A university robotics laboratory studies how insects walk over rough ground. It needs an air-driven walking robot with six legs, modelled on the cockroach. The front pair feels ahead and reaches upward, the middle pair carries, and the rear pair pushes.

The legs should give a little when they meet an obstacle. The researchers must be able to read where each leg is and how hard it pushes. Students will run the robot indoors on a dry floor strewn with battens and stones, and repair it themselves with hand tools. If air or current fails, it must come to rest without damage.

The maker is the laboratory's own workshop. It has lathes, mills, saws, sheet-metal tools, printers and an electronics bench. Within reach are the usual trade suppliers for cutting, casting, moulding, forging, gear cutting, heat treatment, grinding and coating, and the catalogue houses.

| Item | Target or limit |
|---|---|
| Quantity | 1 a year |
| Payload, carried on top | 2.3 kg |
| Mass without tether | 4.8 kg |
| Walking speed on the level | at least 5 m/min |
| Obstacle that every foot steps over | 15 mm high |
| Body length over all fittings | 600 mm at most |
| Strip of floor that the feet tread in straight walking | 500 mm wide at most |
| Air supply (given) | 6.9 bar, by a 6 mm hose |
| Electric supply (given) | 12 V DC, 23 W |
| Commands (given) | RS-232 |
| Tether (given) | one bundle, 12 mm thick, from behind |
| Materials, bought parts and outside work | about €12,000 |

---

**What a foot has to carry**

The robot walks on two alternating tripods, so three feet carry everything. At the mass allowed, robot and payload together weigh 7.1 kg, or 70 N. The load shifts during a stride, so I allow 30 N on a front foot, 35 N on a middle foot and 25 N on a rear foot.

A stride of 64 mm in 0.6 s gives 6.4 m/min. Feet are carried 22 mm high to clear the 15 mm obstacle. Middle feet tread 175 mm from the centre line and rear feet 200 mm, inside the 500 mm strip.

**Choices that set the layout**

| Question | Chosen | Also weighed | Why it loses |
|---|---|---|---|
| Where the cylinders sit | at the hip, driving a parallelogram | one on each joint | a cylinder weighs about 80 g and a whole leg about 125 g; hoses would also cross the moving joints |
| Plane of middle and rear linkages | nearly level, with the whole hip tipping | upright | an upright linkage has no sideways reach, and its short strokes must hold the weight at a lever of about five |
| Valves | two on-off valves a cylinder, pulsed | one proportional valve a cylinder | it costs several times as much, and 16 at a typical 2 W need 32 W |
| Cylinders | made here in acetal | bought, in aluminium | at a typical 150 g, sixteen take 2.4 kg, half the mass allowed |

The front linkages do stand upright. A front foot must go forward and up, and two motions do that. The other legs have three, which makes sixteen cylinders.

**A short stroke and a long step**

On the middle leg the short side of the parallelogram is 24 mm and the thigh 120 mm, a lever of five. A 64 mm stride then takes about 13 mm of slide travel. Swing strokes are 24 mm on the middle legs and 32 mm on the others. The short cylinders let three hips stand in line with valves between them.

Each hip block holds two crossing slides on hardened 5 mm rods. The piston rod ends in a nut that floats across its slide, so the guides alone carry the leg. On the middle and rear legs the cross slide carries its rods with it, and their bushes sit 31 mm apart in the hip's walls.

**Lifting the middle and rear legs**

The hip tips on an 8 mm shaft. A cylinder on trunnions works on a bar in the hip, 27 mm from the shaft, so the shaft carries no torque. The range is 41°, from 26° down to 15° up.

Standing makes the cylinder pull. At 5.5 bar, less a tenth for the seals, it pulls 233 N. Its lever is shortest with the rod right in, 23.8 mm, which gives 5.5 N m. A middle foot asks 35 N × 94 mm = 3.3 N m, and a rear foot 25 N × 119 mm = 3.0 N m.

The front lift works through its linkage, which I estimate gives up to 55 mm at the foot for 12 mm of slide. That asks 30 × 55/12 = 138 N. The leg pulls 26 mm to one side of the rod, and guide friction brings the need to about 205 N of the 233 N available.

**Three pressures, because a foot will catch**

At the full 6.9 bar a 30 mm cylinder pushes 488 N. On a rear leg, whose foot moves about six times as far as its slide, that is 78 N at a caught foot. At 194 mm below the knee it makes 15 N m, or 600 MPa in a 6.35 mm rod. The alloy yields at 503 MPa.

The middle and rear swings therefore get 2.2 bar (156 N), the reaches 3.5 bar (172 N), and the lifts and front swings 5.5 bar. In plain walking a rear shin bears 25 N × 168 mm = 4.2 N m at its socket, about 170 MPa.

**A frame that locates itself**

An 8 mm spine and 6 mm bulkheads are cut flat. Five bulkheads push into milled half laps and the sixth is screwed to the tail. A welded frame would have to go on the mill whole to have its bearing seats bored in line.

The middle bulkhead laps the spine from below, because a manifold stands above it. Its 24 mm bridge takes 135 N × 100 mm = 13.5 N m from the lift cylinders. Beside its screw hole that is 54 MPa.

A bent sheet skid closes the belly, about 69 mm off the floor. There are no brakes: without air or current the robot sinks on to it.

**Materials and processes for one robot**

Nothing justifies a mould, a die or a casting pattern. Shapes are those of bar, plate and tube, and one hip block serves left and right.

| Pieces | Material | Process |
|---|---|---|
| Spine, bulkheads | aluminium 6061-T6 | laser cut; laps and seats machined |
| Hip blocks, manifolds | 6061-T6 | milled |
| Slides, rod nuts, knee blocks | 7075-T6 | milled |
| Barrels, heads | acetal | turned; barrels drilled in a jig, heads on the mill |
| Pistons | 6061-T6 | turned |
| Piston rods, trunnion pins | stainless 303 | turned; rods ground |
| Pivot pins | stainless 420 | turned, hardened, ground |
| Thigh heads, eyes | 7075-T6 | turned, flats milled |
| Lift shafts, cranks | 7075-T6 | turned |
| Thigh tubes, rails | 7075-T6 | sawn |
| Shins | 7075-T6 rod | front turned, others bent soft, then hardened |
| Links | 7075-T6 | laser cut, reamed |
| Knee gears | 7075-T6 | turned, hobbed |
| Skid | 5052-H32, 1 mm | laser cut, bent |
| Joint rings | acetal sheet | laser cut |
| Bumpers | nitrile sheet | laser cut |
| Rod bushes | phosphor bronze | turned |
| Control board | FR4 | soldered by hand |

The tighter shin bend has a radius of 47 mm, which strains the outer fibre by 3.2/47 = 7 %. 7075-T6 breaks at about 11 % and can crack in so tight a bend, so the rod must be bent soft and hardened to T6 afterwards.

Valves, regulators, sensors, bearings, lined bushes, guide rods, seals and fasteners are bought.

**Knowing position and force**

Sixteen potentiometers read the legs: one at each knee, one at each thigh's hip pivot and one on each lift shaft. A differential pressure sensor on each cylinder reads its force both ways.

**Air and wires**

The thirty-two valves stand on four manifolds across the spine. One 3 mm tube runs from each valve to one end of a cylinder. Sensor and valve leads gather at ten plugs on the upper rail, and looms go on to the board. Its plugs enter from the top edge, so pushing them in doesn't bend it.

**Building and mending it**

1. Press the bearings into the bulkheads, and push these into the spine.
2. Screw the cylinder heads on from inside the empty hips. Add slides and guide rods, then pistons and barrels.
3. Bond and pin the legs, and hang them on the slides.
4. Bolt on the front hips. Put each other leg in as a unit, and push its shaft through.
5. Build the lift cylinders on their trunnions.
6. Fit valves, rails, board, tubes and wires; the skid goes on last.

For service, with tubes and leads off, a middle or rear leg comes away once its lift rod is unclipped and its shaft drawn, a front leg by two screws, and a barrel by eight. Hand tools do for these; whether they also do for the pressed pins and bushes must be tried.

**Check against the brief**

| Target | Verdict |
|---|---|
| Payload 2.3 kg | to be tested: at 5.5 kg the robot and its load put 77 N on three feet, and the front lifts have only about 12 % in hand at 30 N; there is no deck, so the load is tied to the upper rail, and needs a cradle on both rails to keep it from rolling over. Each foot's share must be worked out from the true mass and its centre |
| Mass 4.8 kg | missed: estimated at 5.5 kg. Before release the laboratory must accept that, or 0.7 kg must come out of frame, hip blocks and valves, which has to be worked out piece by piece and may cost stiffness or money |
| 5 m/min | to be tested; the gait is set for 6.4 |
| 15 mm obstacle | to be tested: feet rise 22 mm at mid-stride, less what the body sinks on its air |
| Length 600 mm | met: 520 mm from nose sensors to tether gland |
| Strip 500 mm | met: about 407 mm over the rear feet |
| 6.9 bar | to be tested by a pressure proof; 3.5 MPa hoop stress in the large barrels |
| 23 W | missed as drawn: all 32 valves together would take 22.4 W in the coils, and the electronics up to 1.2 W, which makes 23.6 W. The controller must therefore never hold more than 28 valves on at once, a limit that isn't in the model yet: 28 × 0.7 W + 1.2 W = 20.8 W, which leaves room for coils that draw a tenth over their rating |
| RS-232 | to be tested on the finished board |
| Tether 12 mm | met: the gland in the tail takes 12 mm |
| Legs that give and can be read | to be tested: the air in the cylinders gives; sixteen potentiometers and sixteen pressure sensors serve the sixteen motions |
| Safe rest | to be tested: it sinks on to the skid |
| €12,000 | not costed, and to be priced part by part before release; on-off valves, home-made cylinders and the absence of tooling serve it |

The model still has the 0.7 kg of excess mass.

These weak spots remain:

- With 10 N sideways on a rear foot, I estimate that the reach cylinder needs 137 of its 148 N. If a test shows that to be too little in hand, its 3.5 bar must go up, with the stress at a caught foot worked out afresh.
- Cylinders that stall together, or a loaded rear foot caught at the very end of its range, could overload a shin, so the controller must vent a leg at 9 N m, which is 360 MPa. Whether the valves vent fast enough has to be worked out.
- A raised middle shin can meet the rear knee, and the controller must keep them apart, with the middle hip 10° down or more while its leg is right back and the rear one right forward.
- A front foot reaches the floor only in the rear fifth of its swing; the rest is for climbing.

design.py (build123d, millimetres) builds the pieces and their assembly, and ends with product, the parts list, where each made piece names the folder of its shop programs. Its other words: bodies: what moves as one, the first standing still; joins: how the copies of a body hold; joints: a tree, each at 0 in the pose drawn; stops: copies that meet at the end of a range; loops: pins that close a linkage; couples: gears, screws, belts and cables; cables: drawn only; order: each copy with the way it comes from, and how far; show: about six seconds of the product at work; yearly: how many are made in a year; spec: the ratings, loads, sizes and flows of such a product; drives: what moves each axis; tools: tool points with their payload; balances: it walks, flies, swims or balances. Part 1 of 4:

FILE: design.py
"""A six-legged walking robot after the cockroach: sixteen air cylinders, three kinds of leg, a tether for air and power."""

import math
from collections import defaultdict, namedtuple

from build123d import *


X, Y, Z = Vector(1, 0, 0), Vector(0, 1, 0), Vector(0, 0, 1)
LEFT, RIGHT = -1, 1
SIDES = (LEFT, RIGHT)

# ---------------------------------------------------------------- sizes
# Holes and fits
THREAD_PITCH = {2: 0.4, 3: 0.5, 4: 0.7, 5: 0.8, 6: 1.0}
M2_CLEAR, M3_CLEAR = 2.2, 3.4
DRILL_POINT = 118
REAM_STOCK, REAM_ROOM = 0.2, 0.6  # on the diameter; under the reamer's end
LEAD = 0.4  # lead-in of seats and spigots
PLAY = 0.05
PRESS, BEARING_PRESS, PIN_PRESS, KNURL_PRESS, SPRING_PIN_PRESS = 0.02, 0.015, 0.03, 0.08, 0.08
JOURNAL_F7, LINED_H9 = 0.02, 0.02  # ISO 3547: a journal lies so far under its nominal size, and a bush's bore so far over it in an H7 seat

# Frame. The body's x runs from the front hips to the tail, its z up from the nose cylinders.
BODY_PITCH, BODY_HEIGHT = 13, 205
FRONT_HIP_Y, MIDDLE_HIP_X, REAR_HIP_X = 38.5, 109, 276
SHAFT_Y, MIDDLE_SHAFT_Z, REAR_SHAFT_Z = 81, 21, 82
PLATE, SPINE_T = 6, 8
SPINE_LOW, SPINE_HIGH = (12, 33), (52, 76)  # bottom and top, before and behind the step
SPINE_STEP = (232, 275, 10)  # the top edge's start and end, and the bottom edge's lag
LAP, UNDER_LAP, LAP_PLAY, LAP_RELIEF_R = 8, 6, 0.03, 1.6  # half laps, milled to the plates' measured thickness
BRIDGE, BRIDGE_SPAN = 24, 84  # the middle bulkhead under its lap, and the width over which that depth runs out
SPINE_STUB, SPINE_SCREW_Z = 8, (11, 17.5)  # before the nose's lap; at the tail, under the top edge
ARM, LEG_ARM, BOSS_R, TRUNNION_R, POST = 16, 12, 11, 6, 13
ARM_BOW = 11  # degrees by which a trunnion's arm gives way to the crank
STRUT_Y, STRUT = 56, 6
TAIL_X = 370
RAIL_D, RAIL_WALL, RAIL_Z, RAIL_X, RAIL_SCREW_L = 6, 1, (85, 94), (-27, 374), 3
INLET_Y, INLET_Z, INLET_D = -20, 13, 12
SKID_T, SKID_W, SKID_R, SKID_CORNER = 1, 188, 2, 4
SKID_START, SKID_TOP = 25, 73
SKID_BENDS = ((44, 9.5), (129, -82), (206, -92), (331, -24), (373.5, 14))  # the middle of the sheet
SKID_SCREW_Y, SKID_SCREW_Z = 62, 66
SKID_NOTCH_W, SKID_NOTCH_X = 108, 37.5  # room for the front hips
SKID_SLOT_W, SKID_SLOT_Z = 12, 54  # room for the spine's screws
GLAND_D, GLAND_Z, GLAND_THREAD_L, GLAND_L = 20, 34, 9, 30
BOARD_X, BOARD_Z, BOARD_L, BOARD_H, BOARD_T = 122, 101, 244, 90, 1.6
BOARD_SCREW_Z, BOARD_HOLE_D = (107, 121), 3.7
GRID, GRID_HOLE, GRID_COLUMNS, GRID_ROWS = 2.54, 1, 3, 34

# Cylinders: a family shares bore, flange
AIR_MPA, SEAL_LOSS = 0.69, 0.1  # the tether's supply, which every air part bears
# Three regulators: a cylinder that stalls against a caught foot in the gait leaves shin and thigh under 440 MPa, the foot's own load included
MAIN_MPA, REACH_MPA, SWING_MPA = 0.55, 0.35, 0.22  # all lifts and the front swings; the reaches; the middle and rear swings
Family = namedtuple("Family", "name bore outside flange circle")
LARGE, SMALL = Family("Large", 30, 36, 45, 40.5), Family("Small", 25, 32, 41, 36.5)
Ram = namedtuple("Ram", "family barrel head rod stroke head_l rod_l port_z end_r")
LONG_SWING = Ram(LARGE, "Long barrel", "Swing head", "Long piston rod", 32, 25, 74, 9, 7)
SHORT_SWING = Ram(LARGE, "Short barrel", "Swing head", "Short piston rod", 24, 25, 66, 9, 4)
UPRIGHT = Ram(SMALL, "Upright barrel", "Cross head", "Cross piston rod", 12, 9.5, 37.5, 6.7, 3)
REACH = Ram(SMALL, "Reach barrel", "Cross head", "Cross piston rod", 15, 9.5, 37.5, 6.7, 4)
LIFT = Ram(SMALL, "Lift barrel", "Lift head", "Lift piston rod", 19, 18, 43, 12, 4)
BARREL_FLANGE, HEAD_FLANGE, FLANGE_SCREWS, FLANGE_SCREW_L = 2.8, 4, 8, 8
RING_T, RING_SEAL, RING_ROOM = 1.2, 1, 4.2  # the joint ring is a hard stop round an O-ring; that seal's bore and its own, over the cylinder's
END_WALL, END_PORT, PORT_STUD = 6, 7, 6
SPIGOT, NOSE_D, NOSE_L = 4, 11, 3.5
NECK_D, NECK_L, NECK_R = 29, 4, 2  # the swing head's step
SWING_SCREWS, CROSS_SCREW_U = (4, 10), 9.5  # a head's two screws, from its axis
INSERT_D, INSERT_L, INSERT_HOLE, HEAD_SCREW_L = 4, 6, 7, 10  # brass inserts in blind holes, outside the air
SEAL_WASHER_D, SEAL_WASHER_T = 6.4, 1  # a bonded seal under each pressure sensor
SPOT_D, SPOT_DEPTH, AIR_D = 5.2, 0.4, 2
PISTON_L, PISTON_PLAY, BUMPER_D, BUMPER_T = 6, 0.2, 10, 1
SPANNER_D, SPANNER_R = 2.5, 8.5  # two holes by which a pin spanner turns piston and rod
CORD, GLAND_DEPTH, GLAND_W = 1.5, 1.25, 2  # O-ring grooves, ISO 3601: 17 % squeeze
ROD_D, ROD_PLAY, ROD_CLEAR = 5, 0.04, 5.4  # piston rods; guide rods have the same nominal size
ROD_THREAD, ROD_THREAD_L, RELIEF_D, RELIEF_L = 4, 6, 3, 1.5
ROD_BUSH_D, ROD_BUSH_L = 8, 6

# Hip. u runs along the body, v toward the foot, w toward the linkage; 0 is where the two cylinders' axes cross.
HIP_U, HIP_V, HIP_W = 31, (-40, 23), (-15, 14)
SWING_POCKET, CROSS_POCKET, POCKET_R = (27, -4, 20.5), (25, -36, -7), 4.5  # half length, from, to
MID_WALL_TOP, FRONT_MID_WALL_TOP = -4, 7  # the two pockets are one above the wall between them
REACH_POCKET = (-34, -9, -17)  # from, to and floor, between the two walls that hold the reach guides' bushes
KEEL_V, KEEL_W, KEEL_R, LUG_FILLET = -21, -23, 7.5, 5.5
WINDOW_L, FRONT_WINDOW_L, WINDOW_H, WINDOW_R, WINDOW_W = 36, 44, 14, 3.5, 1  # in the outer wall: the way in for a driver and the front cross guides
DRIVER_D, MANDREL_D = 6.2, 8.5  # ways for a driver, and for the mandrel that presses the inner bushes home
MOUNT_V, MOUNT_DOWEL = (-15, -28), (-21.5, -9)  # the front hips' screws and dowel
SWING_GUIDES, CROSS_GUIDE = ((15, 8), (5, -17)), (18, 2)  # (v, w) and (u, w)
SWING_GUIDE_L, CROSS_GUIDE_L = 60, 35
REACH_GUIDE, REACH_GUIDE_L = (22, -9), 52  # (u, w): fast in the middle and rear cross slides, and clear of the cylinder's flange
LINER_D, LINER_L = 7, 5  # two PTFE-lined bushes on each guide rod
SWING_SLIDE_L, SWING_SLIDE_V, SWING_SLIDE_FOOT = 18, (-3.5, 20), -22
SWING_SLIDE_VOID = (14, -7, 9)  # v, w and diameter of a lightening hole in the front slide
STAY_WALL = 4  # round the stay pin's seat, for which the front slide's head overhangs
NOTCH_V, NOTCH_H, NOTCH_R = 13, 6, 2.6  # where the reach guides run into the swing slide
CROSS_SLIDE_W, FRONT_CROSS_SLIDE_W, CROSS_SLIDE_FOOT, SLIDE_GAP, SLIDE_R = 40, 46, -3.5, 0.5, 2
PRONG_GAP, PRONG_WALL = 28, 2  # between the two prongs that hold the reach guides, and under each guide
CROSS_VOID_D, CROSS_VOID_DROP = 9, 6  # lightening holes, under the top
NUT_L, NUT_W, NUT_H, NUT_R = 6, 9, 7, 1.6  # each rod ends in a nut that floats in its slide
NUT_PLAY, NUT_FLOAT, CROSS_NUT_OUT = 0.06, 0.3, -14  # along the rod; across it; its place with the cross rod right out

# Lift: a crank through the hip's lugs, and a cylinder that swings on trunnions under it. The shaft is only an axle
SHAFT_D, SHAFT_PLAY, SHAFT_FLAT, SHAFT_FLAT_L, SHAFT_SCREW_L = 8, 0.02, 0.5, 10, 4
SHAFT_RING_D, SHAFT_GROOVE_D, SHAFT_WAY_D = 10, 7, 11
BEARING_D, BEARING_W, BEARING_INNER, BEARING_LIP = 16, 5, 10.6, 13.5  # 688
LIFT_U, LIFT_GAP = 57, 34  # the cylinder's place behind the hip, and the room between its bulkheads
HUB_D, HUB_L = 10.4, 3.9  # on each lug, the rear one against a bearing's inner ring
CRANK_R, CRANK_DROP, CRANK_D, CRANK_COLLAR_D, CRANK_COLLAR_L = 27, 14, 10, 12, 2
CRANK_BORE, CRANK_BORE_L, CRANK_VENT = 6, 44, 4  # a drift reaches the pin through both
LIFT_TILT, TRUNNION_OUT, TRUNNION_DOWN, TRUNNION_Z, LIFT_SHUT = 16, 26, 30, 12, 19  # the last: trunnion to crank, with the rod right in
TRUNNION_D, TRUNNION_L, TRUNNION_FLOAT, TRUNNION_THREAD = 4.7, 16, 0.2, 6
TRUNNION_HEAD_D, TRUNNION_HEAD_H, TRUNNION_KEY, TRUNNION_SOCKET = 9, 5, 4, 3
ROD_END_L = 12

# Legs. cross_out: the cross slide, with its rod right out. shin_tail: how far the shin runs back past the stay's pivot
Pair = namedtuple("Pair", "name x shaft_z thigh side thigh_u stay_v slide_top swing cross swing_range cross_out shin_turn shin_tail")
FRONT = Pair("Front", 0, None, 114, 17, 0, 0, 20, LONG_SWING, UPRIGHT, (-16, 16), -15.5, 37, 23)
MIDDLE = Pair("Middle", MIDDLE_HIP_X, MIDDLE_SHAFT_Z, 120, 24, -13, 7, 16, SHORT_SWING, REACH, (-8, 16), -14, 0, 32)
REAR = Pair("Rear", REAR_HIP_X, REAR_SHAFT_Z, 130, 24, -13, 7, 16, LONG_SWING, REACH, (-16, 16), -14, 0, 48)
FOOT_NEWTONS = {FRONT: 30, MIDDLE: 35, REAR: 25}  # the most that each foot of a tripod bears, with the payload
TUBE_D, TUBE_WALL, SOCKET_D = 6.35, 1.6, 6.5  # quarter-inch tube and rod, and their sockets with room for the epoxy
Eye = namedtuple("Eye", "ball shank thick wide")
LEG_EYE, ROD_EYE = Eye(16, 9, 10, 12), Eye(13, 7, 7, 13)
EYE_T, EYE_L, SOCKET_L, FRONT_TAIL = LEG_EYE.thick, 22, 16, 7.5
TUBE_PIN_D, TUBE_PIN_L, TUBE_PIN_Z = 2, 8, 4  # the last from the tube's end
PIVOT_D, SEAT_LEAD, END_FLOAT = 6, 0.3, 0.3  # hardened pins, pressed home in blind seats
PIN_SEAT, STAY_SEAT, CRANK_SEAT, VENT_D = 9, 10, 12, 2
BUSH_D, BUSH_FLANGE_D, BUSH_FLANGE = 8, 12, 1
CLIP_D, CLIP_T, CLIP_GROOVE_D, GROOVE_W, PIN_LAND = 9, 0.7, 4, 0.75, 1  # DIN 6799
STUB_D, STUB_L, STUB_FLAT = 4, 6, 0.5  # the D shaft that hollow potentiometers take
LINK_T, LINK_R, LINK_WAIST, LINK_FILLET = 4, 6, 9, 3
KNEE_R, KNEE_NOSE, KNEE_CORNER = 7, 14, 1
SHIN_OFFSET, SHIN_MOUTH, SHIN_BEND = 8.5, 10, 17  # from the stay's pivot: across to the shin, then along it to its socket's mouth and to its bend
SHIN_PIN_D, SHIN_PIN_BACK = 2.5, 5  # from the socket's far end, where the shin bears no bending
FRONT_SHIN_L, FOOT_D, FOOT_L, SHIN_CHAMFER = 116, 4, 14, 1  # the first from the stay's pivot
Shin = namedtuple("Shin", "radius angle length")
BENT_SHINS = {MIDDLE: Shin(47, 79, 140), REAR: Shin(65, 57, 196)}
MODULE, GEAR_TEETH, PINION_TEETH, GEAR_T, BACKLASH = 0.5, 30, 18, 2.5, 0.06
GEAR_HUB_D, PINION_HUB_D, GEAR_SCREW_L = 9, 7.5, 3
POT_ANGLE, POT_D, POT_SHAFT_D, POT_FLANGE_D, POT_LUG, POT_LUG_ANGLE = 130, 10, 3, 12, 8, 15
RING_POT_D, RING_POT_H, RING_POT_LUG, RING_POT_RECESS, RING_ROTOR_D, RING_ROTOR_H = 16, 6.5, 11, 11.2, 8, 3
LUG_T, LUG_W, POT_SCREW_L, POT_PLUG_H = 1.5, 5, 5, 3

# Valves: each row's x, and the side of it on which its outlets lie
VALVE_ROWS = ((47, 1), (66, -1), (180, -1), (218, 1))
VALVE_Y = [side * (10 + 16 * k) for side in SIDES for k in range(4)]
MANIFOLD_L, MANIFOLD_W, MANIFOLD_H, MANIFOLD_SCREW = 132, 18, 12, 6
GALLERY_D, GALLERY_Z, OUTLET_X, OUTLET_D = 5, 5, 5.5, 2.5
VALVE_D, VALVE_H, VALVE_CAP, VALVE_STUD, VALVE_STUD_L, VALVE_NECK = 15, 26, 3, 5, 5, 4
# Each valve seats metal on metal. Its outlet is a ring channel between two O-rings, squeezed 20 %, so it may stop at any angle
VALVE_CORD, VALVE_SEAL_DEPTH, VALVE_SEAL_W, BASE_SEAL_D = 1, 0.8, 1.25, 12
CHANNEL_R, CHANNEL_D = 4.7, 1.2  # also the hole that leads down from it
SUPPLY_VOLTS, VALVE_WATTS = 12, 0.7
ELBOW_D, ELBOW_Z, BARB_D, BARB_L = 5, 3.5, 2.5, 4
HOSE_ELBOW_D, HOSE_ELBOW_Z, HOSE_BARB_D, HOSE_BARB_L = 9, 4.5, 4.8, 4
SENSOR_L, SENSOR_W, SENSOR_H, SENSOR_BARB_Z, SENSOR_PLUG_H = 20, 11, 6, 2.2, 2.5
REGULATOR_D, REGULATOR_H = 13, 30
REGULATORS = {(4, LEFT): "Regulator", (2, LEFT): "Main regulator", (1, RIGHT): "Reach regulator"}  # by the manifold's row and end
HOSE_ANGLES = {(4, LEFT): 20, (2, LEFT): -60, (2, RIGHT): 90, (3, LEFT): 90, (3, RIGHT): 90, (1, RIGHT): 90}  # each swivel's barb, from +x up
COUPLING_D, COUPLING_L = 18, 38
PLUGS = {"left front": (12, LEFT), "right front": (20, RIGHT), "row 1": (50, RIGHT), "row 2": (72, RIGHT), "left middle": (161, LEFT),
         "right middle": (169, RIGHT), "row 3": (192, RIGHT), "row 4": (205, LEFT), "left rear": (329, LEFT), "right rear": (337, RIGHT)}  # x and side
PLUG_L, PLUG_W, PLUG_H, PLUG_Y, PLUG_PITCH = 20, 6, 18, 9, 2  # 2 x 9 ways, mated, clipped to the upper rail
PLUG_CLIP_L, PLUG_CLIP_WALL, PLUG_CLIP_MOUTH = 7, 1.2, 5.3
HEADERS, HEADER_START, HEADER_PITCH = ("front", "row 1", "middle", "row 4", "row 2", "row 3", "rear", "tether"), 26, 28  # from the nose
HEADER_L, HEADER_W, HEADER_H, HEADER_HEEL, HEADER_PLUG = 25, 9, 9, 3, 4
HEADER_Z = BOARD_H - HEADER_PLUG - HEADER_W - HEADER_HEEL  # the pins, with the plug's back level with the top edge
HEADER_KEYS = {"Sensor header": -6, "Valve header": 0, "Tether header": 6}  # each kind's coding rib

POSE = {(FRONT, LEFT): (-23.4, 15, 0), (FRONT, RIGHT): (-20.5, -15.8, 0),
        (MIDDLE, LEFT): (-28.8, 14, 14.8), (MIDDLE, RIGHT): (-27.5, 15.4, 14.7),
        (REAR, LEFT): (-25.1, 8.5, 9.2), (REAR, RIGHT): (-16, 10.5, 14.6)}

# The gait: each foot's x and y on the floor at mid stance (a front foot's y is fixed), the stride, and how high a foot is carried
FOOTFALL = {FRONT: (8, 0), MIDDLE: (160, 175), REAR: (370, 200)}
STRIDE, STEP_HEIGHT, STEP_SECONDS = 64, 22, 0.6
FOOT_RISE = {FRONT: 0.6, MIDDLE: 0.5, REAR: 1}  # a foot's middle, over its rim's lowest point

# Harness: the points that each line bends through, first (x, y, z) on the frame, then (u, v, w) on the hip.
# A leg's lines are alike on both sides
AIR_TUBE_D, HOSE_D, WIRE_D, LEAD_D, LOOM_D, TETHER_D = 3, 6, 1.6, 0.8, 4, 12
AIR_TUBES = {  # each after its valve's row and y
    FRONT: {"lift pull": (2, 10, [(77, 10, 12), (91, 11, 30), (74, 16, 103)], []),
            "lift push": (2, 26, [(85, 11, 12), (90, 8, 45), (74, 23, 82)], []),
            "swing pull": (2, 42, [(77, 31, 12), (90, 23, 38), (61, 30, 93)], []),
            "swing push": (2, 58, [(55, 64, 16), (45, 73, 20), (28, 79, 52), (-55, 57, 52), (-102, 51, 22)], [])},
    MIDDLE: {"reach push": (1, 10, [(62, 40, 0)], [(-11, -59, -45)]),
             "reach pull": (1, 26, [(57, 43, 8)], [(-34, -36, -29)]),
             "swing push": (4, 26, [(227, 25, 6), (226, 36, -7), (221, 55, 2)], [(105, -26, -26)]),
             "swing pull": (4, 10, [(218, 19, 14), (207, 35, 24), (190, 62, 54)], [(70, -38, 21)]),
             "lift push": (3, 42, [(175, 24, -25), (174, 36, -51)], []),
             "lift pull": (3, 58, [(190, 77, -2), (192, 101, -8)], [])},
    REAR: {"lift push": (3, 10, [(181, 28, 3), (198, 33, 0), (300, 57, -1)], []),
           "lift pull": (3, 26, [(185, 35, 2), (234, 37, -3), (300, 58, 15), (357, 89, 30)], []),
           "reach push": (1, 42, [(97, 42, 11), (194, 40, 10), (228, 33, 30)], [(-13, -81, -23)]),
           "reach pull": (1, 58, [(98, 51, 11), (177, 52, 7), (227, 53, 29)], [(-19, -42, -26)]),
           "swing push": (4, 42, [(266, 46, 17), (318, 55, 100)], [(58, -44, -7)]),
           "swing pull": (4, 58, [(239, 55, 12), (304, 53, 97)], [(43, -45, 23)])}}
SENSE_TUBES = {  # from the tee in each head to the sensor on its barrel
    FRONT: {"swing": [(-58, -44, 0), (-88, -42, 0)], "lift": [(5, -48, -36), (15, -58, -34), (31, -72, -15)]},
    MIDDLE: {"swing": [(51, -44, 21), (68, -23, 31)], "reach": [(14, -56, -41), (30, -76, -15)], "lift": [(31, 42, -82)]},
    REAR: {"swing": [(95, -29, 32)], "reach": [(11, -59, -41), (30, -77, -16)], "lift": [(32, 40, -83)]}}
SENSOR_WIRES = {  # in the order of their plug's pins
    FRONT: {"swing pressure": ([(-5, 16, 63), (-61, 28, 47)], []),
            "knee pot": ([(18, 52, 55), (-9, 66, 36)], []),
            "thigh pot": ([(19, 79, 61), (-14, 113, 21)], []),
            "lift pressure": ([(31, 20, 76)], [])},
    MIDDLE: {"knee pot": ([(146, 29, 73)], [(-6, -20, 40)]),
             "thigh pot": ([(148, 67, 98)], [(18, -52, 49)]),
             "reach pressure": ([(169, 16, 59)], [(53, -58, -1)]),
             "lift pressure": ([(163, 22, 55), (146, 52, -8)], []),
             "swing pressure": ([(199, 50, 85)], [(122, -40, 26)]),
             "lift pot": ([(167, 10, 64), (153, 47, 26), (154, 85, 2), (155, 96, 12)], [])},
    REAR: {"knee pot": ([(316, 76, 113)], [(4, -18, 40)]),
           "thigh pot": ([(338, 63, 109)], [(10, -54, 25)]),
           "reach pressure": ([(338, 49, 96)], [(42, -83, -1)]),
           "lift pressure": ([(324, 27, 57), (301, 67, 15)], []),
           "swing pressure": ([(345, 68, 80)], [(71, -15, 28)]),
           "lift pot": ([(334, 20, 60), (317, 61, 27)], [])}}
LOOMS = {"left front": [(23, -8, 119), (51, -5, 118), (77, 1, 114), (121, 19, 123)],
         "right front": [(30, 11, 118), (60, 17, 120), (116, 27, 120), (136, 28, 156)],
         "row 1": [(61, 10, 119), (85, 15, 119), (118, 23, 119), (147, 28, 145)],
         "row 2": [(81, 9, 118), (98, 10, 121), (123, 11, 116), (193, 30, 137), (223, 30, 159)],
         "row 3": [(214, 14, 131), (232, 18, 145)],
         "right middle": [(175, 20, 125), (196, 28, 172)],
         "right rear": [(332, 20, 125), (314, 28, 172)],
         "left middle": [(162, -9, 123), (168, -9, 164), (176, -8, 199), (195, -3, 208)],
         "row 4": [(191, -12, 194), (214, -5, 210)],
         "left rear": [(323, -19, 139), (315, -31, 177), (311, -30, 200), (315, -11, 208)],
         "tether": [(347, -5, 47), (341, -17, 78), (337, -23, 113), (332, -32, 162), (331, -30, 198), (338, -11, 208)]}
HOSES = {("tether air", "inlet plug"): [(348, -15, 19)],
         ("inlet", "regulator in"): [(233, -17, 33), (246, -20, 78), (258, -61, 75)],
         ("regulator by", "main regulator in"): [(196, -68, 24), (192, -51, -16), (173, -40, -28), (116, -47, -16), (86, -63, -8)],
         ("gallery 3 -1", "gallery 2 1"): [(164, -60, 89), (119, -7, 103), (83, 60, 76)],
         ("gallery 3 1", "reach regulator in"): [(168, 70, 82), (128, 66, 96), (55, 72, 70)]}
OVER_THE_TOP = ("left middle", "row 4", "left rear", "tether")  # the looms that climb the board's wired side
TETHER = [(430, 0, 33), (485, 0, 21), (545, 0, -12), (640, 0, -53)]
THIGH_LEAD = [(2, 10, 6), (36, 5, 2)]  # the knee's lead, from the link's pin: along the thigh, away from the stay, and up
KNEE_LEAD = [(-49, 7, 0), (-20, 11, 0), (-2, 9, 6), (9, 0, 6)]  # the same from the knee, but the last away from the gears
LEAD_RISE = 5  # of the valves' leads, to pass under the rails

# Sizes that follow
PIVOT_L = BUSH_FLANGE + EYE_T
LINK_L = BUSH_FLANGE + LINK_T
ROD_END_BUSH_L = BUSH_FLANGE + ROD_EYE.thick
JOURNAL_D, GUIDE_D = PIVOT_D - JOURNAL_F7, ROD_D - JOURNAL_F7
PIN_END = END_FLOAT + GROOVE_W + PIN_LAND  # from a link's face to the end of its pin, or to the pin's D shaft
Pin = namedtuple("Pin", "name seat grip keyed")
KEYED_PIN, PLAIN_PIN = Pin("Keyed pin", PIN_SEAT, PIVOT_L, True), Pin("Plain pin", PIN_SEAT, PIVOT_L, False)
STAY_PIN, LINK_PIN = Pin("Stay pin", STAY_SEAT, PIVOT_L + LINK_L, False), Pin("Link pin", PIN_SEAT, LINK_L, False)
CRANK_PIN = Pin("Crank pin", CRANK_SEAT, ROD_END_BUSH_L, False)
TRUNNION_END = LIFT_GAP / 2 + PLATE - TRUNNION_L  # from the cylinder's axis
GEAR_CENTRES = MODULE * (GEAR_TEETH + PINION_TEETH) / 2
LUG_U = (HIP_U + CROSS_POCKET[0]) / 2
CRANK_END = LIFT_U - ROD_EYE.thick / 2 - BUSH_FLANGE
CRANK_V, CRANK_W, _ = Vector(KEEL_V, KEEL_W) + Vector(CRANK_R, 0).rotate(Axis.Z, -CRANK_DROP)
TRUNNION = Vector(0, TRUNNION_OUT, -TRUNNION_DOWN).rotate(Axis.X, -LIFT_TILT)  # from the shaft, on the right side
NOSE_X = HIP_U + PLATE / 2
WAIST_X, MIDDLE_X, INLET_X, BOARD_POST_X = (x + LIFT_U + end * (LIFT_GAP + PLATE) / 2 for x in (MIDDLE_HIP_X, REAR_HIP_X) for end in (-1, 1))
SHAFT_ENDS = {MIDDLE: (NOSE_X, WAIST_X), REAR: (WAIST_X, INLET_X)}
SKID_LINE = ((SKID_START, SKID_BENDS[0][1]), *SKID_BENDS, (SKID_BENDS[-1][0], SKID_TOP))
HEADER_X = {name: HEADER_START + HEADER_PITCH * k for k, name in enumerate(HEADERS)}
REAR_ARM_Z, BRIDGE_Z = SPINE_HIGH[1] - 4, SPINE_LOW[0] + UNDER_LAP - BRIDGE
BOARD_Y = -RAIL_D / 2  # its face with the parts
BOARD_HOLES = [(x - BOARD_X, z - BOARD_Z) for x in (WAIST_X, BOARD_POST_X) for z in BOARD_SCREW_Z]
GRID_HOLES = [(x, GRID * row + 3) for k in range(GRID_COLUMNS) for x in (GRID * (k + 1), BOARD_L - GRID * (k + 1)) for row in range(GRID_ROWS)]
ON_BASE, HANGING = (Align.CENTER, Align.CENTER, Align.MIN), (Align.CENTER, Align.CENTER, Align.MAX)

# ---------------------------------------------------------------- features
Bore = namedtuple("Bore", "kind d depth at along lead")


def holes(kind, d, depth, along, *places, lead=0.0):
    """Like holes. kind: drill, flat (a flat bottom), bore (a fitted seat with a shoulder), ream, tap, or sink (a lead-in alone).
    depth is that of the full diameter or thread."""
    return [Bore(kind, d, depth, Vector(spot), along, lead) for spot in places]


def pilot(bore):
    """Diameter and depth of the drill that goes first."""
    if bore.kind == "tap":
        return bore.d - THREAD_PITCH[bore.d], bore.depth + 2 * THREAD_PITCH[bore.d]
    if bore.kind == "ream":
        return round(bore.d - REAM_STOCK, 1), bore.depth + REAM_ROOM
    return bore.d, bore.depth


def drill(bores):
    """Cuts holes into the piece that is being built, each with its lead-in and its drill's point."""
    for bore in bores:
        (core, deep), r = pilot(bore), bore.d / 2
        point = 0 if bore.kind in ("flat", "bore", "sink") else core / 2 / math.tan(math.radians(DRILL_POINT / 2))
        corners = [(0, -0.2), (r + bore.lead, -0.2), (r + bore.lead, 0), (r, bore.lead), (r, bore.depth), (core / 2, bore.depth), (core / 2, deep),
                   (0, deep + point)]
        outline = Wire.make_polygon([(x, 0, z) for x, z in dict.fromkeys(corners)])
        add(Plane(bore.at, z_dir=bore.along) * Solid.revolve(Face(outline), 360, Axis.Z), mode=Mode.SUBTRACT)


def pin_seat(depth, along, place, vent_at=None, vent_way=None):
    """A pivot pin is pressed to the floor of its seat. The air leaves by a hole in that floor, or by one from the side."""
    vent = holes("drill", VENT_D, depth + 1.3, along, place)
    if vent_way:
        vent = holes("drill", VENT_D, vent_at, vent_way, Vector(place) + along * (depth - VENT_D) - vent_way * vent_at)
    return [*vent, *holes("bore", PIVOT_D, depth, along, place, lead=SEAT_LEAD)]


def d_profile(d, flat):
    """The section of a D shaft or its hole, with the flat toward -x."""
    with BuildSketch(mode=Mode.PRIVATE) as profile:
        Circle(d / 2)
        split(bisect_by=Plane.YZ.offset(flat - d / 2))
    return profile.sketch


def mill_flat(radius, start, end):
    """Cuts a flat toward -x on the round piece that is being built."""
    add(Solid.make_box(5, 20, end - start, Plane((-radius - 5, -10, start))), mode=Mode.SUBTRACT)


def half_section(*corners, rounded=()):
    """Half of a turned piece's section, from corners (radius, z); rounded: (corner, radius) pairs."""
    with BuildSketch(Plane.XZ) as section:
        Polygon(*corners, align=None)
        for corner, radius in rounded:
            fillet(section.vertices().sort_by_distance(corner)[0], radius)
    return section.sketch


def arm(a, b, width):
    """A round-ended bar between two points of the sketch that is being built."""
    a, b = Vector(a), Vector(b)
    SlotCenterPoint((a + b) / 2, b, width)


def ring(outside, inside, length, bores=()):
    with BuildPart() as part:
        with BuildSketch():
            Circle(outside / 2)
            Circle(inside / 2, mode=Mode.SUBTRACT)
        extrude(amount=length)
        drill(bores)
    return part.part


def turned(section, bores=()):
    with BuildPart() as part:
        revolve(section, Axis.Z)
        drill(bores)
    return part.part


# ---------------------------------------------------------------- cylinders
# Barrel and head each have their joint face at z = 0; the barrel lies toward +z.
def flange_places(family, z=0):
    return [Vector(family.circle / 2, 0, z).rotate(Axis.Z, (k + 0.5) * 360 / FLANGE_SCREWS) for k in range(FLANGE_SCREWS)]


def barrel_length(ram):
    return SPIGOT + PISTON_L + 2 * BUMPER_T + ram.stroke - RING_T + END_WALL


def barrel_section(ram):
    bore, outside, flange = (d / 2 for d in ram.family[1:4])
    end = barrel_length(ram)
    return half_section((bore + LEAD, 0), (flange, 0), (flange, BARREL_FLANGE), (outside, BARREL_FLANGE), (outside, end), (0, end),
                        (0, end - END_WALL), (bore, end - END_WALL), (bore, 2 * LEAD), rounded=[((outside, end), ram.end_r)])


def barrel_holes(ram):
    return [*holes("drill", M2_CLEAR, BARREL_FLANGE + 0.3, Z, *flange_places(ram.family)),
            *holes("tap", 3, END_WALL + 1, -Z, *[(side * END_PORT, 0, barrel_length(ram)) for side in SIDES])]


def make_long_barrel():
    return turned(barrel_section(LONG_SWING), barrel_holes(LONG_SWING))


def make_short_barrel():
    return turned(barrel_section(SHORT_SWING), barrel_holes(SHORT_SWING))


def make_upright_barrel():
    return turned(barrel_section(UPRIGHT), barrel_holes(UPRIGHT))


def make_reach_barrel():
    return turned(barrel_section(REACH), barrel_holes(REACH))


def make_lift_barrel():
    return turned(barrel_section(LIFT), barrel_holes(LIFT))


def head_tip(ram):
    return -ram.head_l - (0 if ram is LIFT else NOSE_L)


def head_section(ram):
    """Spigot for the barrel, flange, body and pilot nose; inside, the rod's gland behind the seat of its bush."""
    bore, outside, flange = (d / 2 for d in ram.family[1:4])
    spigot, nose, tip, face = bore - PLAY, (NOSE_D - PLAY) / 2, head_tip(ram), -ram.head_l
    seat, gland, floor = ROD_BUSH_D / 2, ROD_D / 2 + GLAND_DEPTH, tip + ROD_BUSH_L
    front, rounded = [(outside, face), (nose, face), (nose, tip + LEAD), (nose - LEAD, tip)], []
    if ram is LIFT:
        front = [(outside, face + 1), (outside - 1, face)]
    elif ram.family is LARGE:
        front[:1], rounded = [(outside, face + NECK_L), (NECK_D / 2, face + NECK_L), (NECK_D / 2, face)], [((outside, face + NECK_L), NECK_R)]
    return half_section((ROD_CLEAR / 2, SPIGOT), (spigot - LEAD, SPIGOT), (spigot, SPIGOT - LEAD), (spigot, 0), (flange, 0), (flange, -HEAD_FLANGE),
                        (outside, -HEAD_FLANGE), *front, (seat + LEAD, tip), (seat, tip + LEAD), (seat, floor), (gland, floor),
                        (gland, floor + GLAND_W), (ROD_CLEAR / 2, floor + GLAND_W), rounded=rounded)


def head_screws(ram):
    """Where the head's two inserts lie, on the face that bears on the hip block."""
    x, y = (-SWING_SCREWS[0], SWING_SCREWS[1]) if ram.family is LARGE else (0, CROSS_SCREW_U)
    return [Vector(x, side * y, -ram.head_l) for side in SIDES]


def head_holes(ram):
    outside = ram.family.outside / 2
    port = Vector(outside, 0, -ram.port_z)
    common = [*holes("tap", 2, HEAD_FLANGE + 0.8, -Z, *flange_places(ram.family)),
              *holes("drill", AIR_D, SPIGOT + ram.port_z, -Z, (outside - PORT_STUD - 1.7, 0, SPIGOT)),
              *holes("flat", SPOT_D, SPOT_DEPTH, -X, port), *holes("tap", 3, PORT_STUD + 1.2, -X, port)]
    if ram is LIFT:
        depth = outside - TRUNNION_END + TRUNNION_FLOAT
        return common + [bore for side in SIDES for bore in holes("flat", TRUNNION_D + PLAY, depth, Y * -side, (0, side * outside, -TRUNNION_Z))]
    return common + holes("flat", INSERT_D, INSERT_HOLE, Z, *head_screws(ram))


def make_swing_head():
    return turned(head_section(LONG_SWING), head_holes(LONG_SWING))


def make_cross_head():
    return turned(head_section(REACH), head_holes(REACH))


def make_lift_head():
    return turned(head_section(LIFT), head_holes(LIFT))


def joint_ring(family):
    """Barrel and head close hard on it, so that their screws bear little more than the air's load."""
    with BuildPart() as part:
        with BuildSketch():
            Circle(family.flange / 2)
            Circle((family.bore + RING_ROOM) / 2, mode=Mode.SUBTRACT)
            with Locations(flange_places(family)):
                Circle(M2_CLEAR / 2, mode=Mode.SUBTRACT)
        extrude(amount=RING_T)
    return part.part


def make_large_joint_ring():
    return joint_ring(LARGE)


def make_small_joint_ring():
    return joint_ring(SMALL)


def piston_section(family):
    rim, root, land = (family.bore - PISTON_PLAY) / 2, family.bore / 2 - GLAND_DEPTH, (PISTON_L - GLAND_W) / 2
    return half_section((ROD_THREAD / 2, 0), (rim - LEAD, 0), (rim, LEAD), (rim, land), (root, land), (root, land + GLAND_W), (rim, land + GLAND_W),
                        (rim, PISTON_L - LEAD), (rim - LEAD, PISTON_L), (ROD_THREAD / 2, PISTON_L))


PISTON_HOLES = holes("drill", SPANNER_D, PISTON_L / 2, -Z, *[(side * SPANNER_R, 0, PISTON_L) for side in SIDES])


def make_large_piston():
    return turned(piston_section(LARGE), PISTON_HOLES)


def make_small_piston():
    return turned(piston_section(SMALL), PISTON_HOLES)


def make_bumper():
    return ring(BUMPER_D, ROD_CLEAR, BUMPER_T)


ROD_BUSH_SECTION = half_section((ROD_D / 2, 0), ((ROD_BUSH_D + KNURL_PRESS) / 2, 0), ((ROD_BUSH_D + KNURL_PRESS) / 2, ROD_BUSH_L), (ROD_D / 2, ROD_BUSH_L))


def make_rod_bush():
    """Knurled, so that it stays in the acetal head against the air that presses on the seal behind it."""
    return turned(ROD_BUSH_SECTION)


def rod_section(ram):
    """The rod lies from z = 0 to its length, with an M4 stud and a relief at each end."""
    r, stud, relief = (ROD_D - ROD_PLAY) / 2, ROD_THREAD / 2, RELIEF_D / 2
    end = [(0, ROD_THREAD_L), (relief, ROD_THREAD_L), (stud, ROD_THREAD_L - 0.5), (stud, RELIEF_L), (relief, RELIEF_L), (relief, 0), (r - 0.15, 0),
           (r, -0.5)]
    return half_section(*[(x, -z) for x, z in end], *[(x, ram.rod_l + z) for x, z in reversed(end)])


def make_long_piston_rod():
    return turned(rod_section(LONG_SWING))


def make_short_piston_rod():
    return turned(rod_section(SHORT_SWING))


def make_cross_piston_rod():
    return turned(rod_section(REACH))


def make_lift_piston_rod():
    return turned(rod_section(LIFT))


# ---------------------------------------------------------------- hips: x, y and z are u, v and w
HIP_WALL = HIP_U - SWING_POCKET[0]


def through_hip(d, *places, end=HIP_U):
    """Holes through both end walls, reamed in one pass so that they lie in line."""
    return [*holes("ream", d, 2 * end + 0.3, -X, *[(end, v, w) for v, w in places], lead=LEAD),
            *holes("sink", d, LEAD, X, *[(-end, v, w) for v, w in places], lead=LEAD)]


def guide_places(guide, v):
    """Where a cross slide's two guides pass that v."""
    return [Vector(side * guide[0], v, guide[1]) for side in SIDES]


HIP_FRAME_HOLES = [
    *through_hip(GUIDE_D - PRESS, *SWING_GUIDES),
    *[bore for end in SIDES for bore in (
        *holes("bore", NOSE_D, HIP_WALL + 1.5, X * -end, (end * HIP_U, 0, 0), lead=LEAD),
        *holes("drill", M3_CLEAR, HIP_WALL + 0.5, X * -end, *[(end * HIP_U, SWING_SCREWS[0], side * SWING_SCREWS[1]) for side in SIDES]))],
    *holes("bore", NOSE_D, HIP_WALL + 0.5, Y, (0, HIP_V[0], 0), lead=LEAD),
    *holes("drill", M3_CLEAR, HIP_WALL + 0.5, Y, *[(side * CROSS_SCREW_U, HIP_V[0], 0) for side in SIDES])]
HIP_BLOCK_HOLES = [
    *HIP_FRAME_HOLES, *through_hip(SHAFT_D, (KEEL_V, KEEL_W), end=HIP_U + HUB_L), *through_hip(CRANK_D, (CRANK_V, CRANK_W)),
    *holes("tap", 3, KEEL_R - SHAFT_D / 2 + 1.5, Z, *[(side * LUG_U, KEEL_V, KEEL_W - KEEL_R) for side in SIDES]),
    *holes("ream", LINER_D, SWING_POCKET[1] - HIP_V[0] + 0.5, Y, *guide_places(REACH_GUIDE, HIP_V[0]), lead=0.3),
    *holes("flat", MANDREL_D, HIP_V[1] - SWING_POCKET[1], -Y, *guide_places(REACH_GUIDE, HIP_V[1])),
    *holes("sink", LINER_D, 0.3, -Y, *guide_places(REACH_GUIDE, SWING_POCKET[1]), lead=0.3)]
FRONT_HIP_BLOCK_HOLES = [
    *HIP_FRAME_HOLES,
    *holes("ream", GUIDE_D - PRESS, SWING_POCKET[1] - HIP_V[0] + 0.5, Y, *guide_places(CROSS_GUIDE, HIP_V[0])),
    *holes("sink", GUIDE_D - PRESS, LEAD, -Y, *guide_places(CROSS_GUIDE, SWING_POCKET[1]), lead=LEAD),
    *holes("flat", DRIVER_D, HIP_V[1] - CROSS_POCKET[2] + 0.5, -Y, *[(side * CROSS_SCREW_U, HIP_V[1], 0) for side in SIDES]),
    *[bore for end in SIDES for bore in (
        *holes("tap", 3, HIP_U - CROSS_POCKET[0] + 1, X * -end, *[(end * HIP_U, v, 0) for v in MOUNT_V]),
        *holes("ream", ROD_D + PRESS, HIP_U - CROSS_POCKET[0] + 0.5, X * -end, (end * HIP_U, *MOUNT_DOWEL), lead=LEAD))]]
# Pockets, each with its half length, from, to and floor: first the one over the mid wall, then the swing slide's and the cross slide's
Hip = namedtuple("Hip", "lugs hubs pockets window bores")
OVER_WALL, SWING_WELL = (SWING_POCKET[0], CROSS_POCKET[1], SWING_POCKET[2]), (*SWING_POCKET, SWING_SLIDE_FOOT - 1)
HIP = Hip(((KEEL_V, KEEL_W), (CRANK_V, CRANK_W)), True, ((*OVER_WALL, MID_WALL_TOP), SWING_WELL, (SWING_POCKET[0], *REACH_POCKET)), WINDOW_L, HIP_BLOCK_HOLES)
FRONT_HIP = Hip(SWING_GUIDES[1:], False, ((*OVER_WALL, FRONT_MID_WALL_TOP), SWING_WELL, (*CROSS_POCKET, HIP_W[0])), FRONT_WINDOW_L, FRONT_HIP_BLOCK_HOLES)


def hip_end(lugs):
    """The block, seen along the body: x is v and y is w."""
    with BuildSketch(mode=Mode.PRIVATE) as end:
        with Locations((HIP_V[0], HIP_W[0])):
            Rectangle(HIP_V[1] - HIP_V[0], HIP_W[1] - HIP_W[0], align=Align.MIN)
        fillet(end.vertices(), 1.5)
        for v, w in lugs:
            arm((v, w), (v, 0), 2 * KEEL_R)
        offset(amount=LUG_FILLET)
        offset(amount=-LUG_FILLET)
    return end.sketch


def hip_block(hip):
    """A frame round the two slides. Both ends are alike, so that it serves left and right."""
    with BuildPart() as part:
        extrude(Plane.YZ * hip_end(hip.lugs), amount=HIP_U, both=True)
        if hip.hubs:
            with BuildSketch(Plane.YZ):
                with Locations((KEEL_V, KEEL_W)):
                    Circle(HUB_D / 2)
            extrude(amount=HIP_U + HUB_L, both=True)
        with BuildSketch(Plane.XY.offset(HIP_W[0])):
            Rectangle(2 * CROSS_POCKET[0], -2 * HIP_V[0])
        extrude(amount=CRANK_W - KEEL_R - HIP_W[0], mode=Mode.SUBTRACT)
        for half, start, stop, floor in hip.pockets:
            with BuildSketch(Plane.XY.offset(floor)):
                with Locations((0, (start + stop) / 2)):
                    RectangleRounded(2 * half, stop - start, POCKET_R)
            extrude(amount=HIP_W[1] - floor, mode=Mode.SUBTRACT)
        with BuildSketch(Plane.XZ.offset(-HIP_V[1])):
            with Locations((0, WINDOW_W)):
                RectangleRounded(hip.window, WINDOW_H, WINDOW_R)
        extrude(amount=HIP_V[1] - SWING_POCKET[2], mode=Mode.SUBTRACT)
        drill(hip.bores)
    return part.part


def make_hip_block():
    """One pair of lugs holds the lift shaft, the other the crank. The reach guides' bushes sit in the back and mid walls, 31 apart."""
    return hip_block(HIP)


def make_front_hip_block():
    return hip_block(FRONT_HIP)


PRONG_L = REACH_POCKET[1] - REACH_POCKET[0] - REACH.stroke - 2 * SLIDE_GAP
PRONG_FOOT = REACH_GUIDE[1] - ROD_D / 2 - PRONG_WALL


def guide_holes(length, along, *places):
    """Seats for the lined bushes."""
    return [*holes("ream", LINER_D, length + 0.2, along, *places, lead=0.3),
            *holes("sink", LINER_D, 0.3, -along, *[Vector(spot) + along * length for spot in places], lead=0.3)]


def swing_slide_holes(pair):
    end, (void_v, void_w, void_d) = SWING_SLIDE_L / 2, SWING_SLIDE_VOID
    void = holes("drill", void_d, SWING_SLIDE_L + 0.5, -X, (end, void_v, void_w)) if pair is FRONT else []
    return [*guide_holes(SWING_SLIDE_L, -X, *[(end, v, w) for v, w in SWING_GUIDES]), *holes("drill", ROD_CLEAR, SWING_SLIDE_L + 0.5, -X, (end, 0, 0)),
            *void, *pin_seat(STAY_SEAT, -Z, (0, pair.stay_v, pair.slide_top), end, -X)]


def cross_slide_length(pair):
    """All of the pocket that the stroke leaves."""
    return CROSS_POCKET[2] - CROSS_POCKET[1] - pair.cross.stroke - 2 * SLIDE_GAP


def cross_slide_holes(pair):
    """Two shallow holes take the heads of the cylinder's screws, and a key reaches these through the slide."""
    length, nut = cross_slide_length(pair), CROSS_NUT_OUT - pair.cross_out
    if pair is FRONT:
        voids, guides = [side * FRONT_CROSS_SLIDE_W / 4 for side in SIDES], guide_holes(length, Y, *guide_places(CROSS_GUIDE, -length / 2))
    else:
        voids, guides = [0], [*holes("ream", GUIDE_D - PRESS, length + 0.2, -Y, *guide_places(REACH_GUIDE, length / 2)),
                              *holes("sink", GUIDE_D - PRESS, 0.3, Y, *guide_places(REACH_GUIDE, -PRONG_L / 2), lead=0.3)]
    return [*guides, *holes("drill", ROD_CLEAR, length / 2 + nut - NUT_L / 2 + 0.5, Y, (0, -length / 2, 0)),
            *[bore for kind, d, depth in (("drill", M3_CLEAR, length + 0.5), ("flat", DRIVER_D, 2))
              for bore in holes(kind, d, depth, Y, *[(side * CROSS_SCREW_U, -length / 2, 0) for side in SIDES])],
            *holes("drill", CROSS_VOID_D, length + 0.1, Y, *[(u, -length / 2, pair.slide_top - CROSS_VOID_DROP) for u in voids]),
            *[bore for u in sorted({pair.thigh_u, -pair.thigh_u}) for bore in pin_seat(PIN_SEAT, -Z, (u, 0, pair.slide_top), length / 2, Y)]]


def swing_nut_slot():
    """The mouth of the nut's slot: x along the rod, z into the slide."""
    return Plane((0, SWING_SLIDE_V[0], 0), x_dir=X, z_dir=Y)


def cross_nut_slot(pair):
    return Plane((0, CROSS_NUT_OUT - pair.cross_out, CROSS_SLIDE_FOOT), x_dir=Y, z_dir=Z)


NUT_SLOT = RectangleRounded(NUT_L + NUT_PLAY, NUT_W + 2 * NUT_FLOAT, NUT_R)


# One level of a slide, seen along w
Level = namedtuple("Level", "length v_from v_to r foot top")


def level_plan(level):
    with BuildSketch(mode=Mode.PRIVATE) as plan:
        with Locations((0, (level.v_from + level.v_to) / 2)):
            RectangleRounded(level.length, level.v_to - level.v_from, level.r)
    return plan.sketch


def swing_levels(pair):
    """From the top down."""
    body = Level(SWING_SLIDE_L, *SWING_SLIDE_V, SLIDE_R, SWING_SLIDE_FOOT, pair.slide_top)
    head = body._replace(v_from=pair.stay_v - PIVOT_D / 2 - STAY_WALL, foot=FRONT_MID_WALL_TOP + SLIDE_GAP)
    return [head, body._replace(top=head.foot)] if pair is FRONT else [body]


def cross_levels(pair):
    half = cross_slide_length(pair) / 2
    body = Level(CROSS_SLIDE_W, -half, half, SLIDE_R, CROSS_SLIDE_FOOT, pair.slide_top)
    prongs = Level(2 * (SWING_POCKET[0] - SLIDE_GAP), -PRONG_L / 2, PRONG_L / 2, POCKET_R - SLIDE_GAP, PRONG_FOOT, CROSS_SLIDE_FOOT)
    return [body._replace(length=FRONT_CROSS_SLIDE_W)] if pair is FRONT else [body, prongs]


def swing_notch():
    """On the slide's end face. It runs out past the inner side."""
    start = SWING_SLIDE_V[0] - NOTCH_R
    with BuildSketch(Plane.YZ.offset(SWING_SLIDE_L / 2), mode=Mode.PRIVATE) as notch:
        with Locations((start, REACH_GUIDE[1])):
            RectangleRounded(NOTCH_V - start, NOTCH_H, NOTCH_R, align=(Align.MIN, Align.CENTER))
    return notch.sketch


def prong_gap():
    """On the slide's underside. It runs out past both faces."""
    with BuildSketch(Plane.XY.offset(PRONG_FOOT), mode=Mode.PRIVATE) as gap:
        RectangleRounded(PRONG_GAP, PRONG_L + 2 * POCKET_R, POCKET_R)
    return gap.sketch


def slide(levels, slot, bores, cuts=()):
    """cuts: sketches, each with the way and the depth that it is cut to."""
    with BuildPart() as part:
        for level in levels:
            extrude(Plane.XY.offset(level.foot) * level_plan(level), amount=level.top - level.foot)
        for sketch, direction, depth in (*cuts, (slot * NUT_SLOT, slot.z_dir, NUT_H + NUT_FLOAT)):
            extrude(sketch, amount=depth, dir=direction, mode=Mode.SUBTRACT)
        drill(bores)
    return part.part


def make_swing_slide():
    return slide(swing_levels(MIDDLE), swing_nut_slot(), swing_slide_holes(MIDDLE), [(swing_notch(), -X, SWING_SLIDE_L)])


def make_cross_slide():
    """Its guide rods travel with it, so that their bushes can stand far apart against the leg's tilt."""
    return slide(cross_levels(MIDDLE), cross_nut_slot(MIDDLE), cross_slide_holes(MIDDLE), [(prong_gap(), Z, CROSS_SLIDE_FOOT - PRONG_FOOT)])


def make_front_swing_slide():
    """The front slides are taller, so that the thigh passes the nose cylinder's flange."""
    return slide(swing_levels(FRONT), swing_nut_slot(), swing_slide_holes(FRONT))


def make_front_cross_slide():
    return slide(cross_levels(FRONT), cross_nut_slot(FRONT), cross_slide_holes(FRONT))


ROD_NUT_HOLES = holes("tap", ROD_THREAD, NUT_L + 1.4, -X, (NUT_L / 2, 0, 0))


def make_rod_nut():
    """It pushes and pulls its slide, and is free across the rod: the guides alone carry the leg."""
    with BuildPart() as part:
        with BuildSketch():
            RectangleRounded(NUT_L, NUT_W, NUT_R)
        extrude(amount=NUT_H / 2, both=True)
        drill(ROD_NUT_HOLES)
    return part.part


# ---------------------------------------------------------------- lift
def shaft_span(pair):
    """Over both bearings, the first of which begins at the shaft's z = 0."""
    front, rear = SHAFT_ENDS[pair]
    return rear - front + PLATE


def grooved_end(r, root, face, keyed):
    """The corners of a pin's or shaft's end beyond that face: the groove for its clip, a land and, if keyed, the D shaft."""
    groove, end, stub = face + GROOVE_W, face + GROOVE_W + PIN_LAND, STUB_D / 2
    tip = [(stub, end), (stub, end + STUB_L - 0.3), (stub - 0.3, end + STUB_L), (0, end + STUB_L)] if keyed else [(0, end)]
    return [(r, face), (root, face), (root, groove), (r, groove), (r, end - LEAD), (r - LEAD, end), *tip]

def shaft_section(pair):
    r, root = (SHAFT_D - SHAFT_PLAY) / 2, SHAFT_GROOVE_D / 2
    return half_section(*[(x, -z) for x, z in reversed(grooved_end(r, root, PLAY, False))], *grooved_end(r, root, shaft_span(pair) + PLAY, True))


def shaft_flats(pair):
    """Radius, start and end of the flats: one for each lug's set screw, and one for the potentiometer."""
    stub = shaft_span(pair) + PLAY + GROOVE_W + PIN_LAND
    lugs = [pair.x + side * LUG_U - SHAFT_ENDS[pair][0] + PLATE / 2 for side in SIDES]
    ends = [(lugs[0] - SHAFT_FLAT_L / 2, lugs[0] + SHAFT_FLAT_L / 2), (lugs[1] - SHAFT_FLAT_L / 2, lugs[1] + SHAFT_FLAT_L / 2)]
    return [*[(SHAFT_D / 2 - SHAFT_FLAT, *span) for span in ends], (STUB_D / 2 - STUB_FLAT, stub, stub + STUB_L)]


def flatted(section, flats):
    with BuildPart() as part:
        revolve(section, Axis.Z)
        for flat in flats:
            mill_flat(*flat)
    return part.part


def make_middle_lift_shaft():
    return flatted(shaft_section(MIDDLE), shaft_flats(MIDDLE))


def make_rear_lift_shaft():
    return flatted(shaft_section(REAR), shaft_flats(REAR))


def crank_section():
    """z is u. It slips through the front lug, and is pressed into the rear one up to its collar."""
    r, slip, tight, collar, seat = CRANK_D / 2, (CRANK_D - PRESS) / 2, (CRANK_D + PIN_PRESS) / 2, CRANK_COLLAR_D / 2, PIVOT_D / 2
    bore, vent, floor = CRANK_BORE / 2, CRANK_VENT / 2, CRANK_END - CRANK_SEAT
    return half_section((bore + LEAD, -HIP_U), (slip - LEAD, -HIP_U), (slip, LEAD - HIP_U), (slip, CROSS_POCKET[0] - 1), (tight, CROSS_POCKET[0]),
                        (tight, HIP_U), (collar, HIP_U), (collar, HIP_U + CRANK_COLLAR_L), (r, HIP_U + CRANK_COLLAR_L + 1), (r, CRANK_END),
                        (seat + 0.3, CRANK_END), (seat, CRANK_END - 0.3), (seat, floor), (vent, floor), (vent, CRANK_BORE_L - HIP_U),
                        (bore, CRANK_BORE_L - HIP_U), (bore, LEAD - HIP_U))


def make_crank():
    """The lift cylinder works on the hip itself through this bar: 80 MPa at full thrust, and no torque in the shaft."""
    return turned(crank_section())


def trunnion_section():
    """The head seats at z = 0, the thread lies in the bulkhead, and the plain end in the lift cylinder's head."""
    r, stud, head, pitch = TRUNNION_D / 2, TRUNNION_THREAD / 2, TRUNNION_HEAD_D / 2, THREAD_PITCH[TRUNNION_THREAD]
    return half_section((0, -TRUNNION_L), (r - LEAD, -TRUNNION_L), (r, LEAD - TRUNNION_L), (r, -PLATE), (stud, stud - r - PLATE), (stud, -1.5 * pitch),
                        (r, -1.5 * pitch), (r, 0), (head, 0), (head, TRUNNION_HEAD_H - LEAD), (head - LEAD, TRUNNION_HEAD_H), (0, TRUNNION_HEAD_H))


TRUNNION_HOLES = holes("flat", TRUNNION_KEY, TRUNNION_SOCKET + 0.5, -Z, (0, 0, TRUNNION_HEAD_H))


def make_trunnion_pin():
    with BuildPart() as part:
        revolve(trunnion_section(), Axis.Z)
        drill(TRUNNION_HOLES)
        hex_socket(TRUNNION_KEY, TRUNNION_HEAD_H, TRUNNION_SOCKET)
    return part.part


# ---------------------------------------------------------------- legs
def pin_section(pin):
    """The seat's mouth is z = 0. The pin is ground to its press fit below it, and to f7 for its bushes above it."""
    r, tight = PIVOT_D / 2, (PIVOT_D + PIN_PRESS) / 2
    return half_section((0, -pin.seat), (r - 0.3, -pin.seat), (tight, 0.6 - pin.seat), (tight, -SEAT_LEAD), (JOURNAL_D / 2, -SEAT_LEAD),
                        *grooved_end(JOURNAL_D / 2, CLIP_GROOVE_D / 2, pin.grip + END_FLOAT, pin.keyed))


def pin_flats(pin):
    return [(STUB_D / 2 - STUB_FLAT, pin.grip + PIN_END, pin.grip + PIN_END + STUB_L)] if pin.keyed else []


def make_keyed_pin():
    """For the thigh's hip and the stay's knee, where its D shaft turns a potentiometer."""
    return flatted(pin_section(KEYED_PIN), pin_flats(KEYED_PIN))


def make_plain_pin():
    return turned(pin_section(PLAIN_PIN))


def make_stay_pin():
    """It bears the most: 4 N m in walking, 11 with a caught foot. These are 520 MPa in the hardened pin, and 110 MPa in its seat and bush."""
    return turned(pin_section(STAY_PIN))


def make_link_pin():
    return turned(pin_section(LINK_PIN))


def make_crank_pin():
    return turned(pin_section(CRANK_PIN))


# An eye is a ball on a shank along +z, with flats all round; its pivot lies along y.
def eye_section(size, stretch, length, socket, tail=0):
    """stretch and tail draw the ball out into a capsule; socket is the depth of the tube's seat."""
    ball, shank = size.ball / 2, size.shank / 2
    neck, end, seat = stretch + math.sqrt(ball**2 - shank**2), stretch + length, SOCKET_D / 2
    mouth = [(seat + 0.3, end), (seat, end - 0.3), (seat, end - socket), (0, end - socket)] if socket else [(0, end)]
    with BuildSketch(Plane.XZ) as section:
        with BuildLine():
            RadiusArc((0, -tail - ball), (ball, -tail), -ball)
            if stretch:
                Line((ball, -tail), (ball, stretch))
            RadiusArc((ball, stretch), (shank, neck), -ball)
            Polyline((shank, neck), (shank, end - 0.3), (shank - 0.3, end), *mouth, (0, -tail - ball))
        make_face()
    return section.sketch


def bush_seat(size):
    return [*holes("ream", BUSH_D, size.thick + 0.5, -Y, (0, size.thick / 2, 0), lead=0.3), *holes("sink", BUSH_D, 0.3, Y, (0, -size.thick / 2, 0), lead=0.3)]


def tube_pin_hole(stretch=0):
    """Parallel to the pivot, so that the pins at a tube's two ends clock its eyes to each other."""
    return holes("drill", TUBE_PIN_D, LEG_EYE.shank + 0.5, -Y, (0, LEG_EYE.shank / 2, stretch + EYE_L - SOCKET_L + TUBE_PIN_Z))


def eye(size, section, bores):
    with BuildPart() as part:
        revolve(section, Axis.Z)
        Box(size.wide, size.thick, 10 * size.ball, mode=Mode.INTERSECT)
        drill(bores)
    return part.part


ROD_END_HOLES = [*holes("tap", ROD_THREAD, 7.5, -Z, (0, 0, ROD_END_L)), *bush_seat(ROD_EYE)]
HIP_EYE_HOLES = bush_seat(LEG_EYE) + tube_pin_hole()
KNEE_EYE_HOLES = pin_seat(PIN_SEAT, -Y, (0, EYE_T / 2, 0)) + tube_pin_hole()


def make_lift_rod_end():
    return eye(ROD_EYE, eye_section(ROD_EYE, 0, ROD_END_L, 0), ROD_END_HOLES)


def make_hip_eye():
    return eye(LEG_EYE, eye_section(LEG_EYE, 0, EYE_L, SOCKET_L), HIP_EYE_HOLES)


def make_knee_eye():
    return eye(LEG_EYE, eye_section(LEG_EYE, 0, EYE_L, SOCKET_L), KNEE_EYE_HOLES)


def pot_side(pair):
    """The potentiometer's lug lies toward the knee; on the short front heads the link is in its way, and it lies on a tail."""
    return -1 if pair is FRONT else 1


def thigh_head_section(pair):
    return eye_section(LEG_EYE, pair.side, EYE_L, SOCKET_L, FRONT_TAIL if pair is FRONT else 0)


def thigh_head_holes(pair):
    return [*bush_seat(LEG_EYE), *pin_seat(PIN_SEAT, -Y, (0, EYE_T / 2, pair.side)), *tube_pin_hole(pair.side),
            *holes("tap", 2, POT_SCREW_L, -Y, (0, EYE_T / 2, pot_side(pair) * RING_POT_LUG))]


def make_front_thigh_head():
    return eye(LEG_EYE, thigh_head_section(FRONT), thigh_head_holes(FRONT))


def make_thigh_head():
    return eye(LEG_EYE, thigh_head_section(MIDDLE), thigh_head_holes(MIDDLE))


def tube_length(pair):
    return pair.thigh - pair.side - 2 * (EYE_L - SOCKET_L)
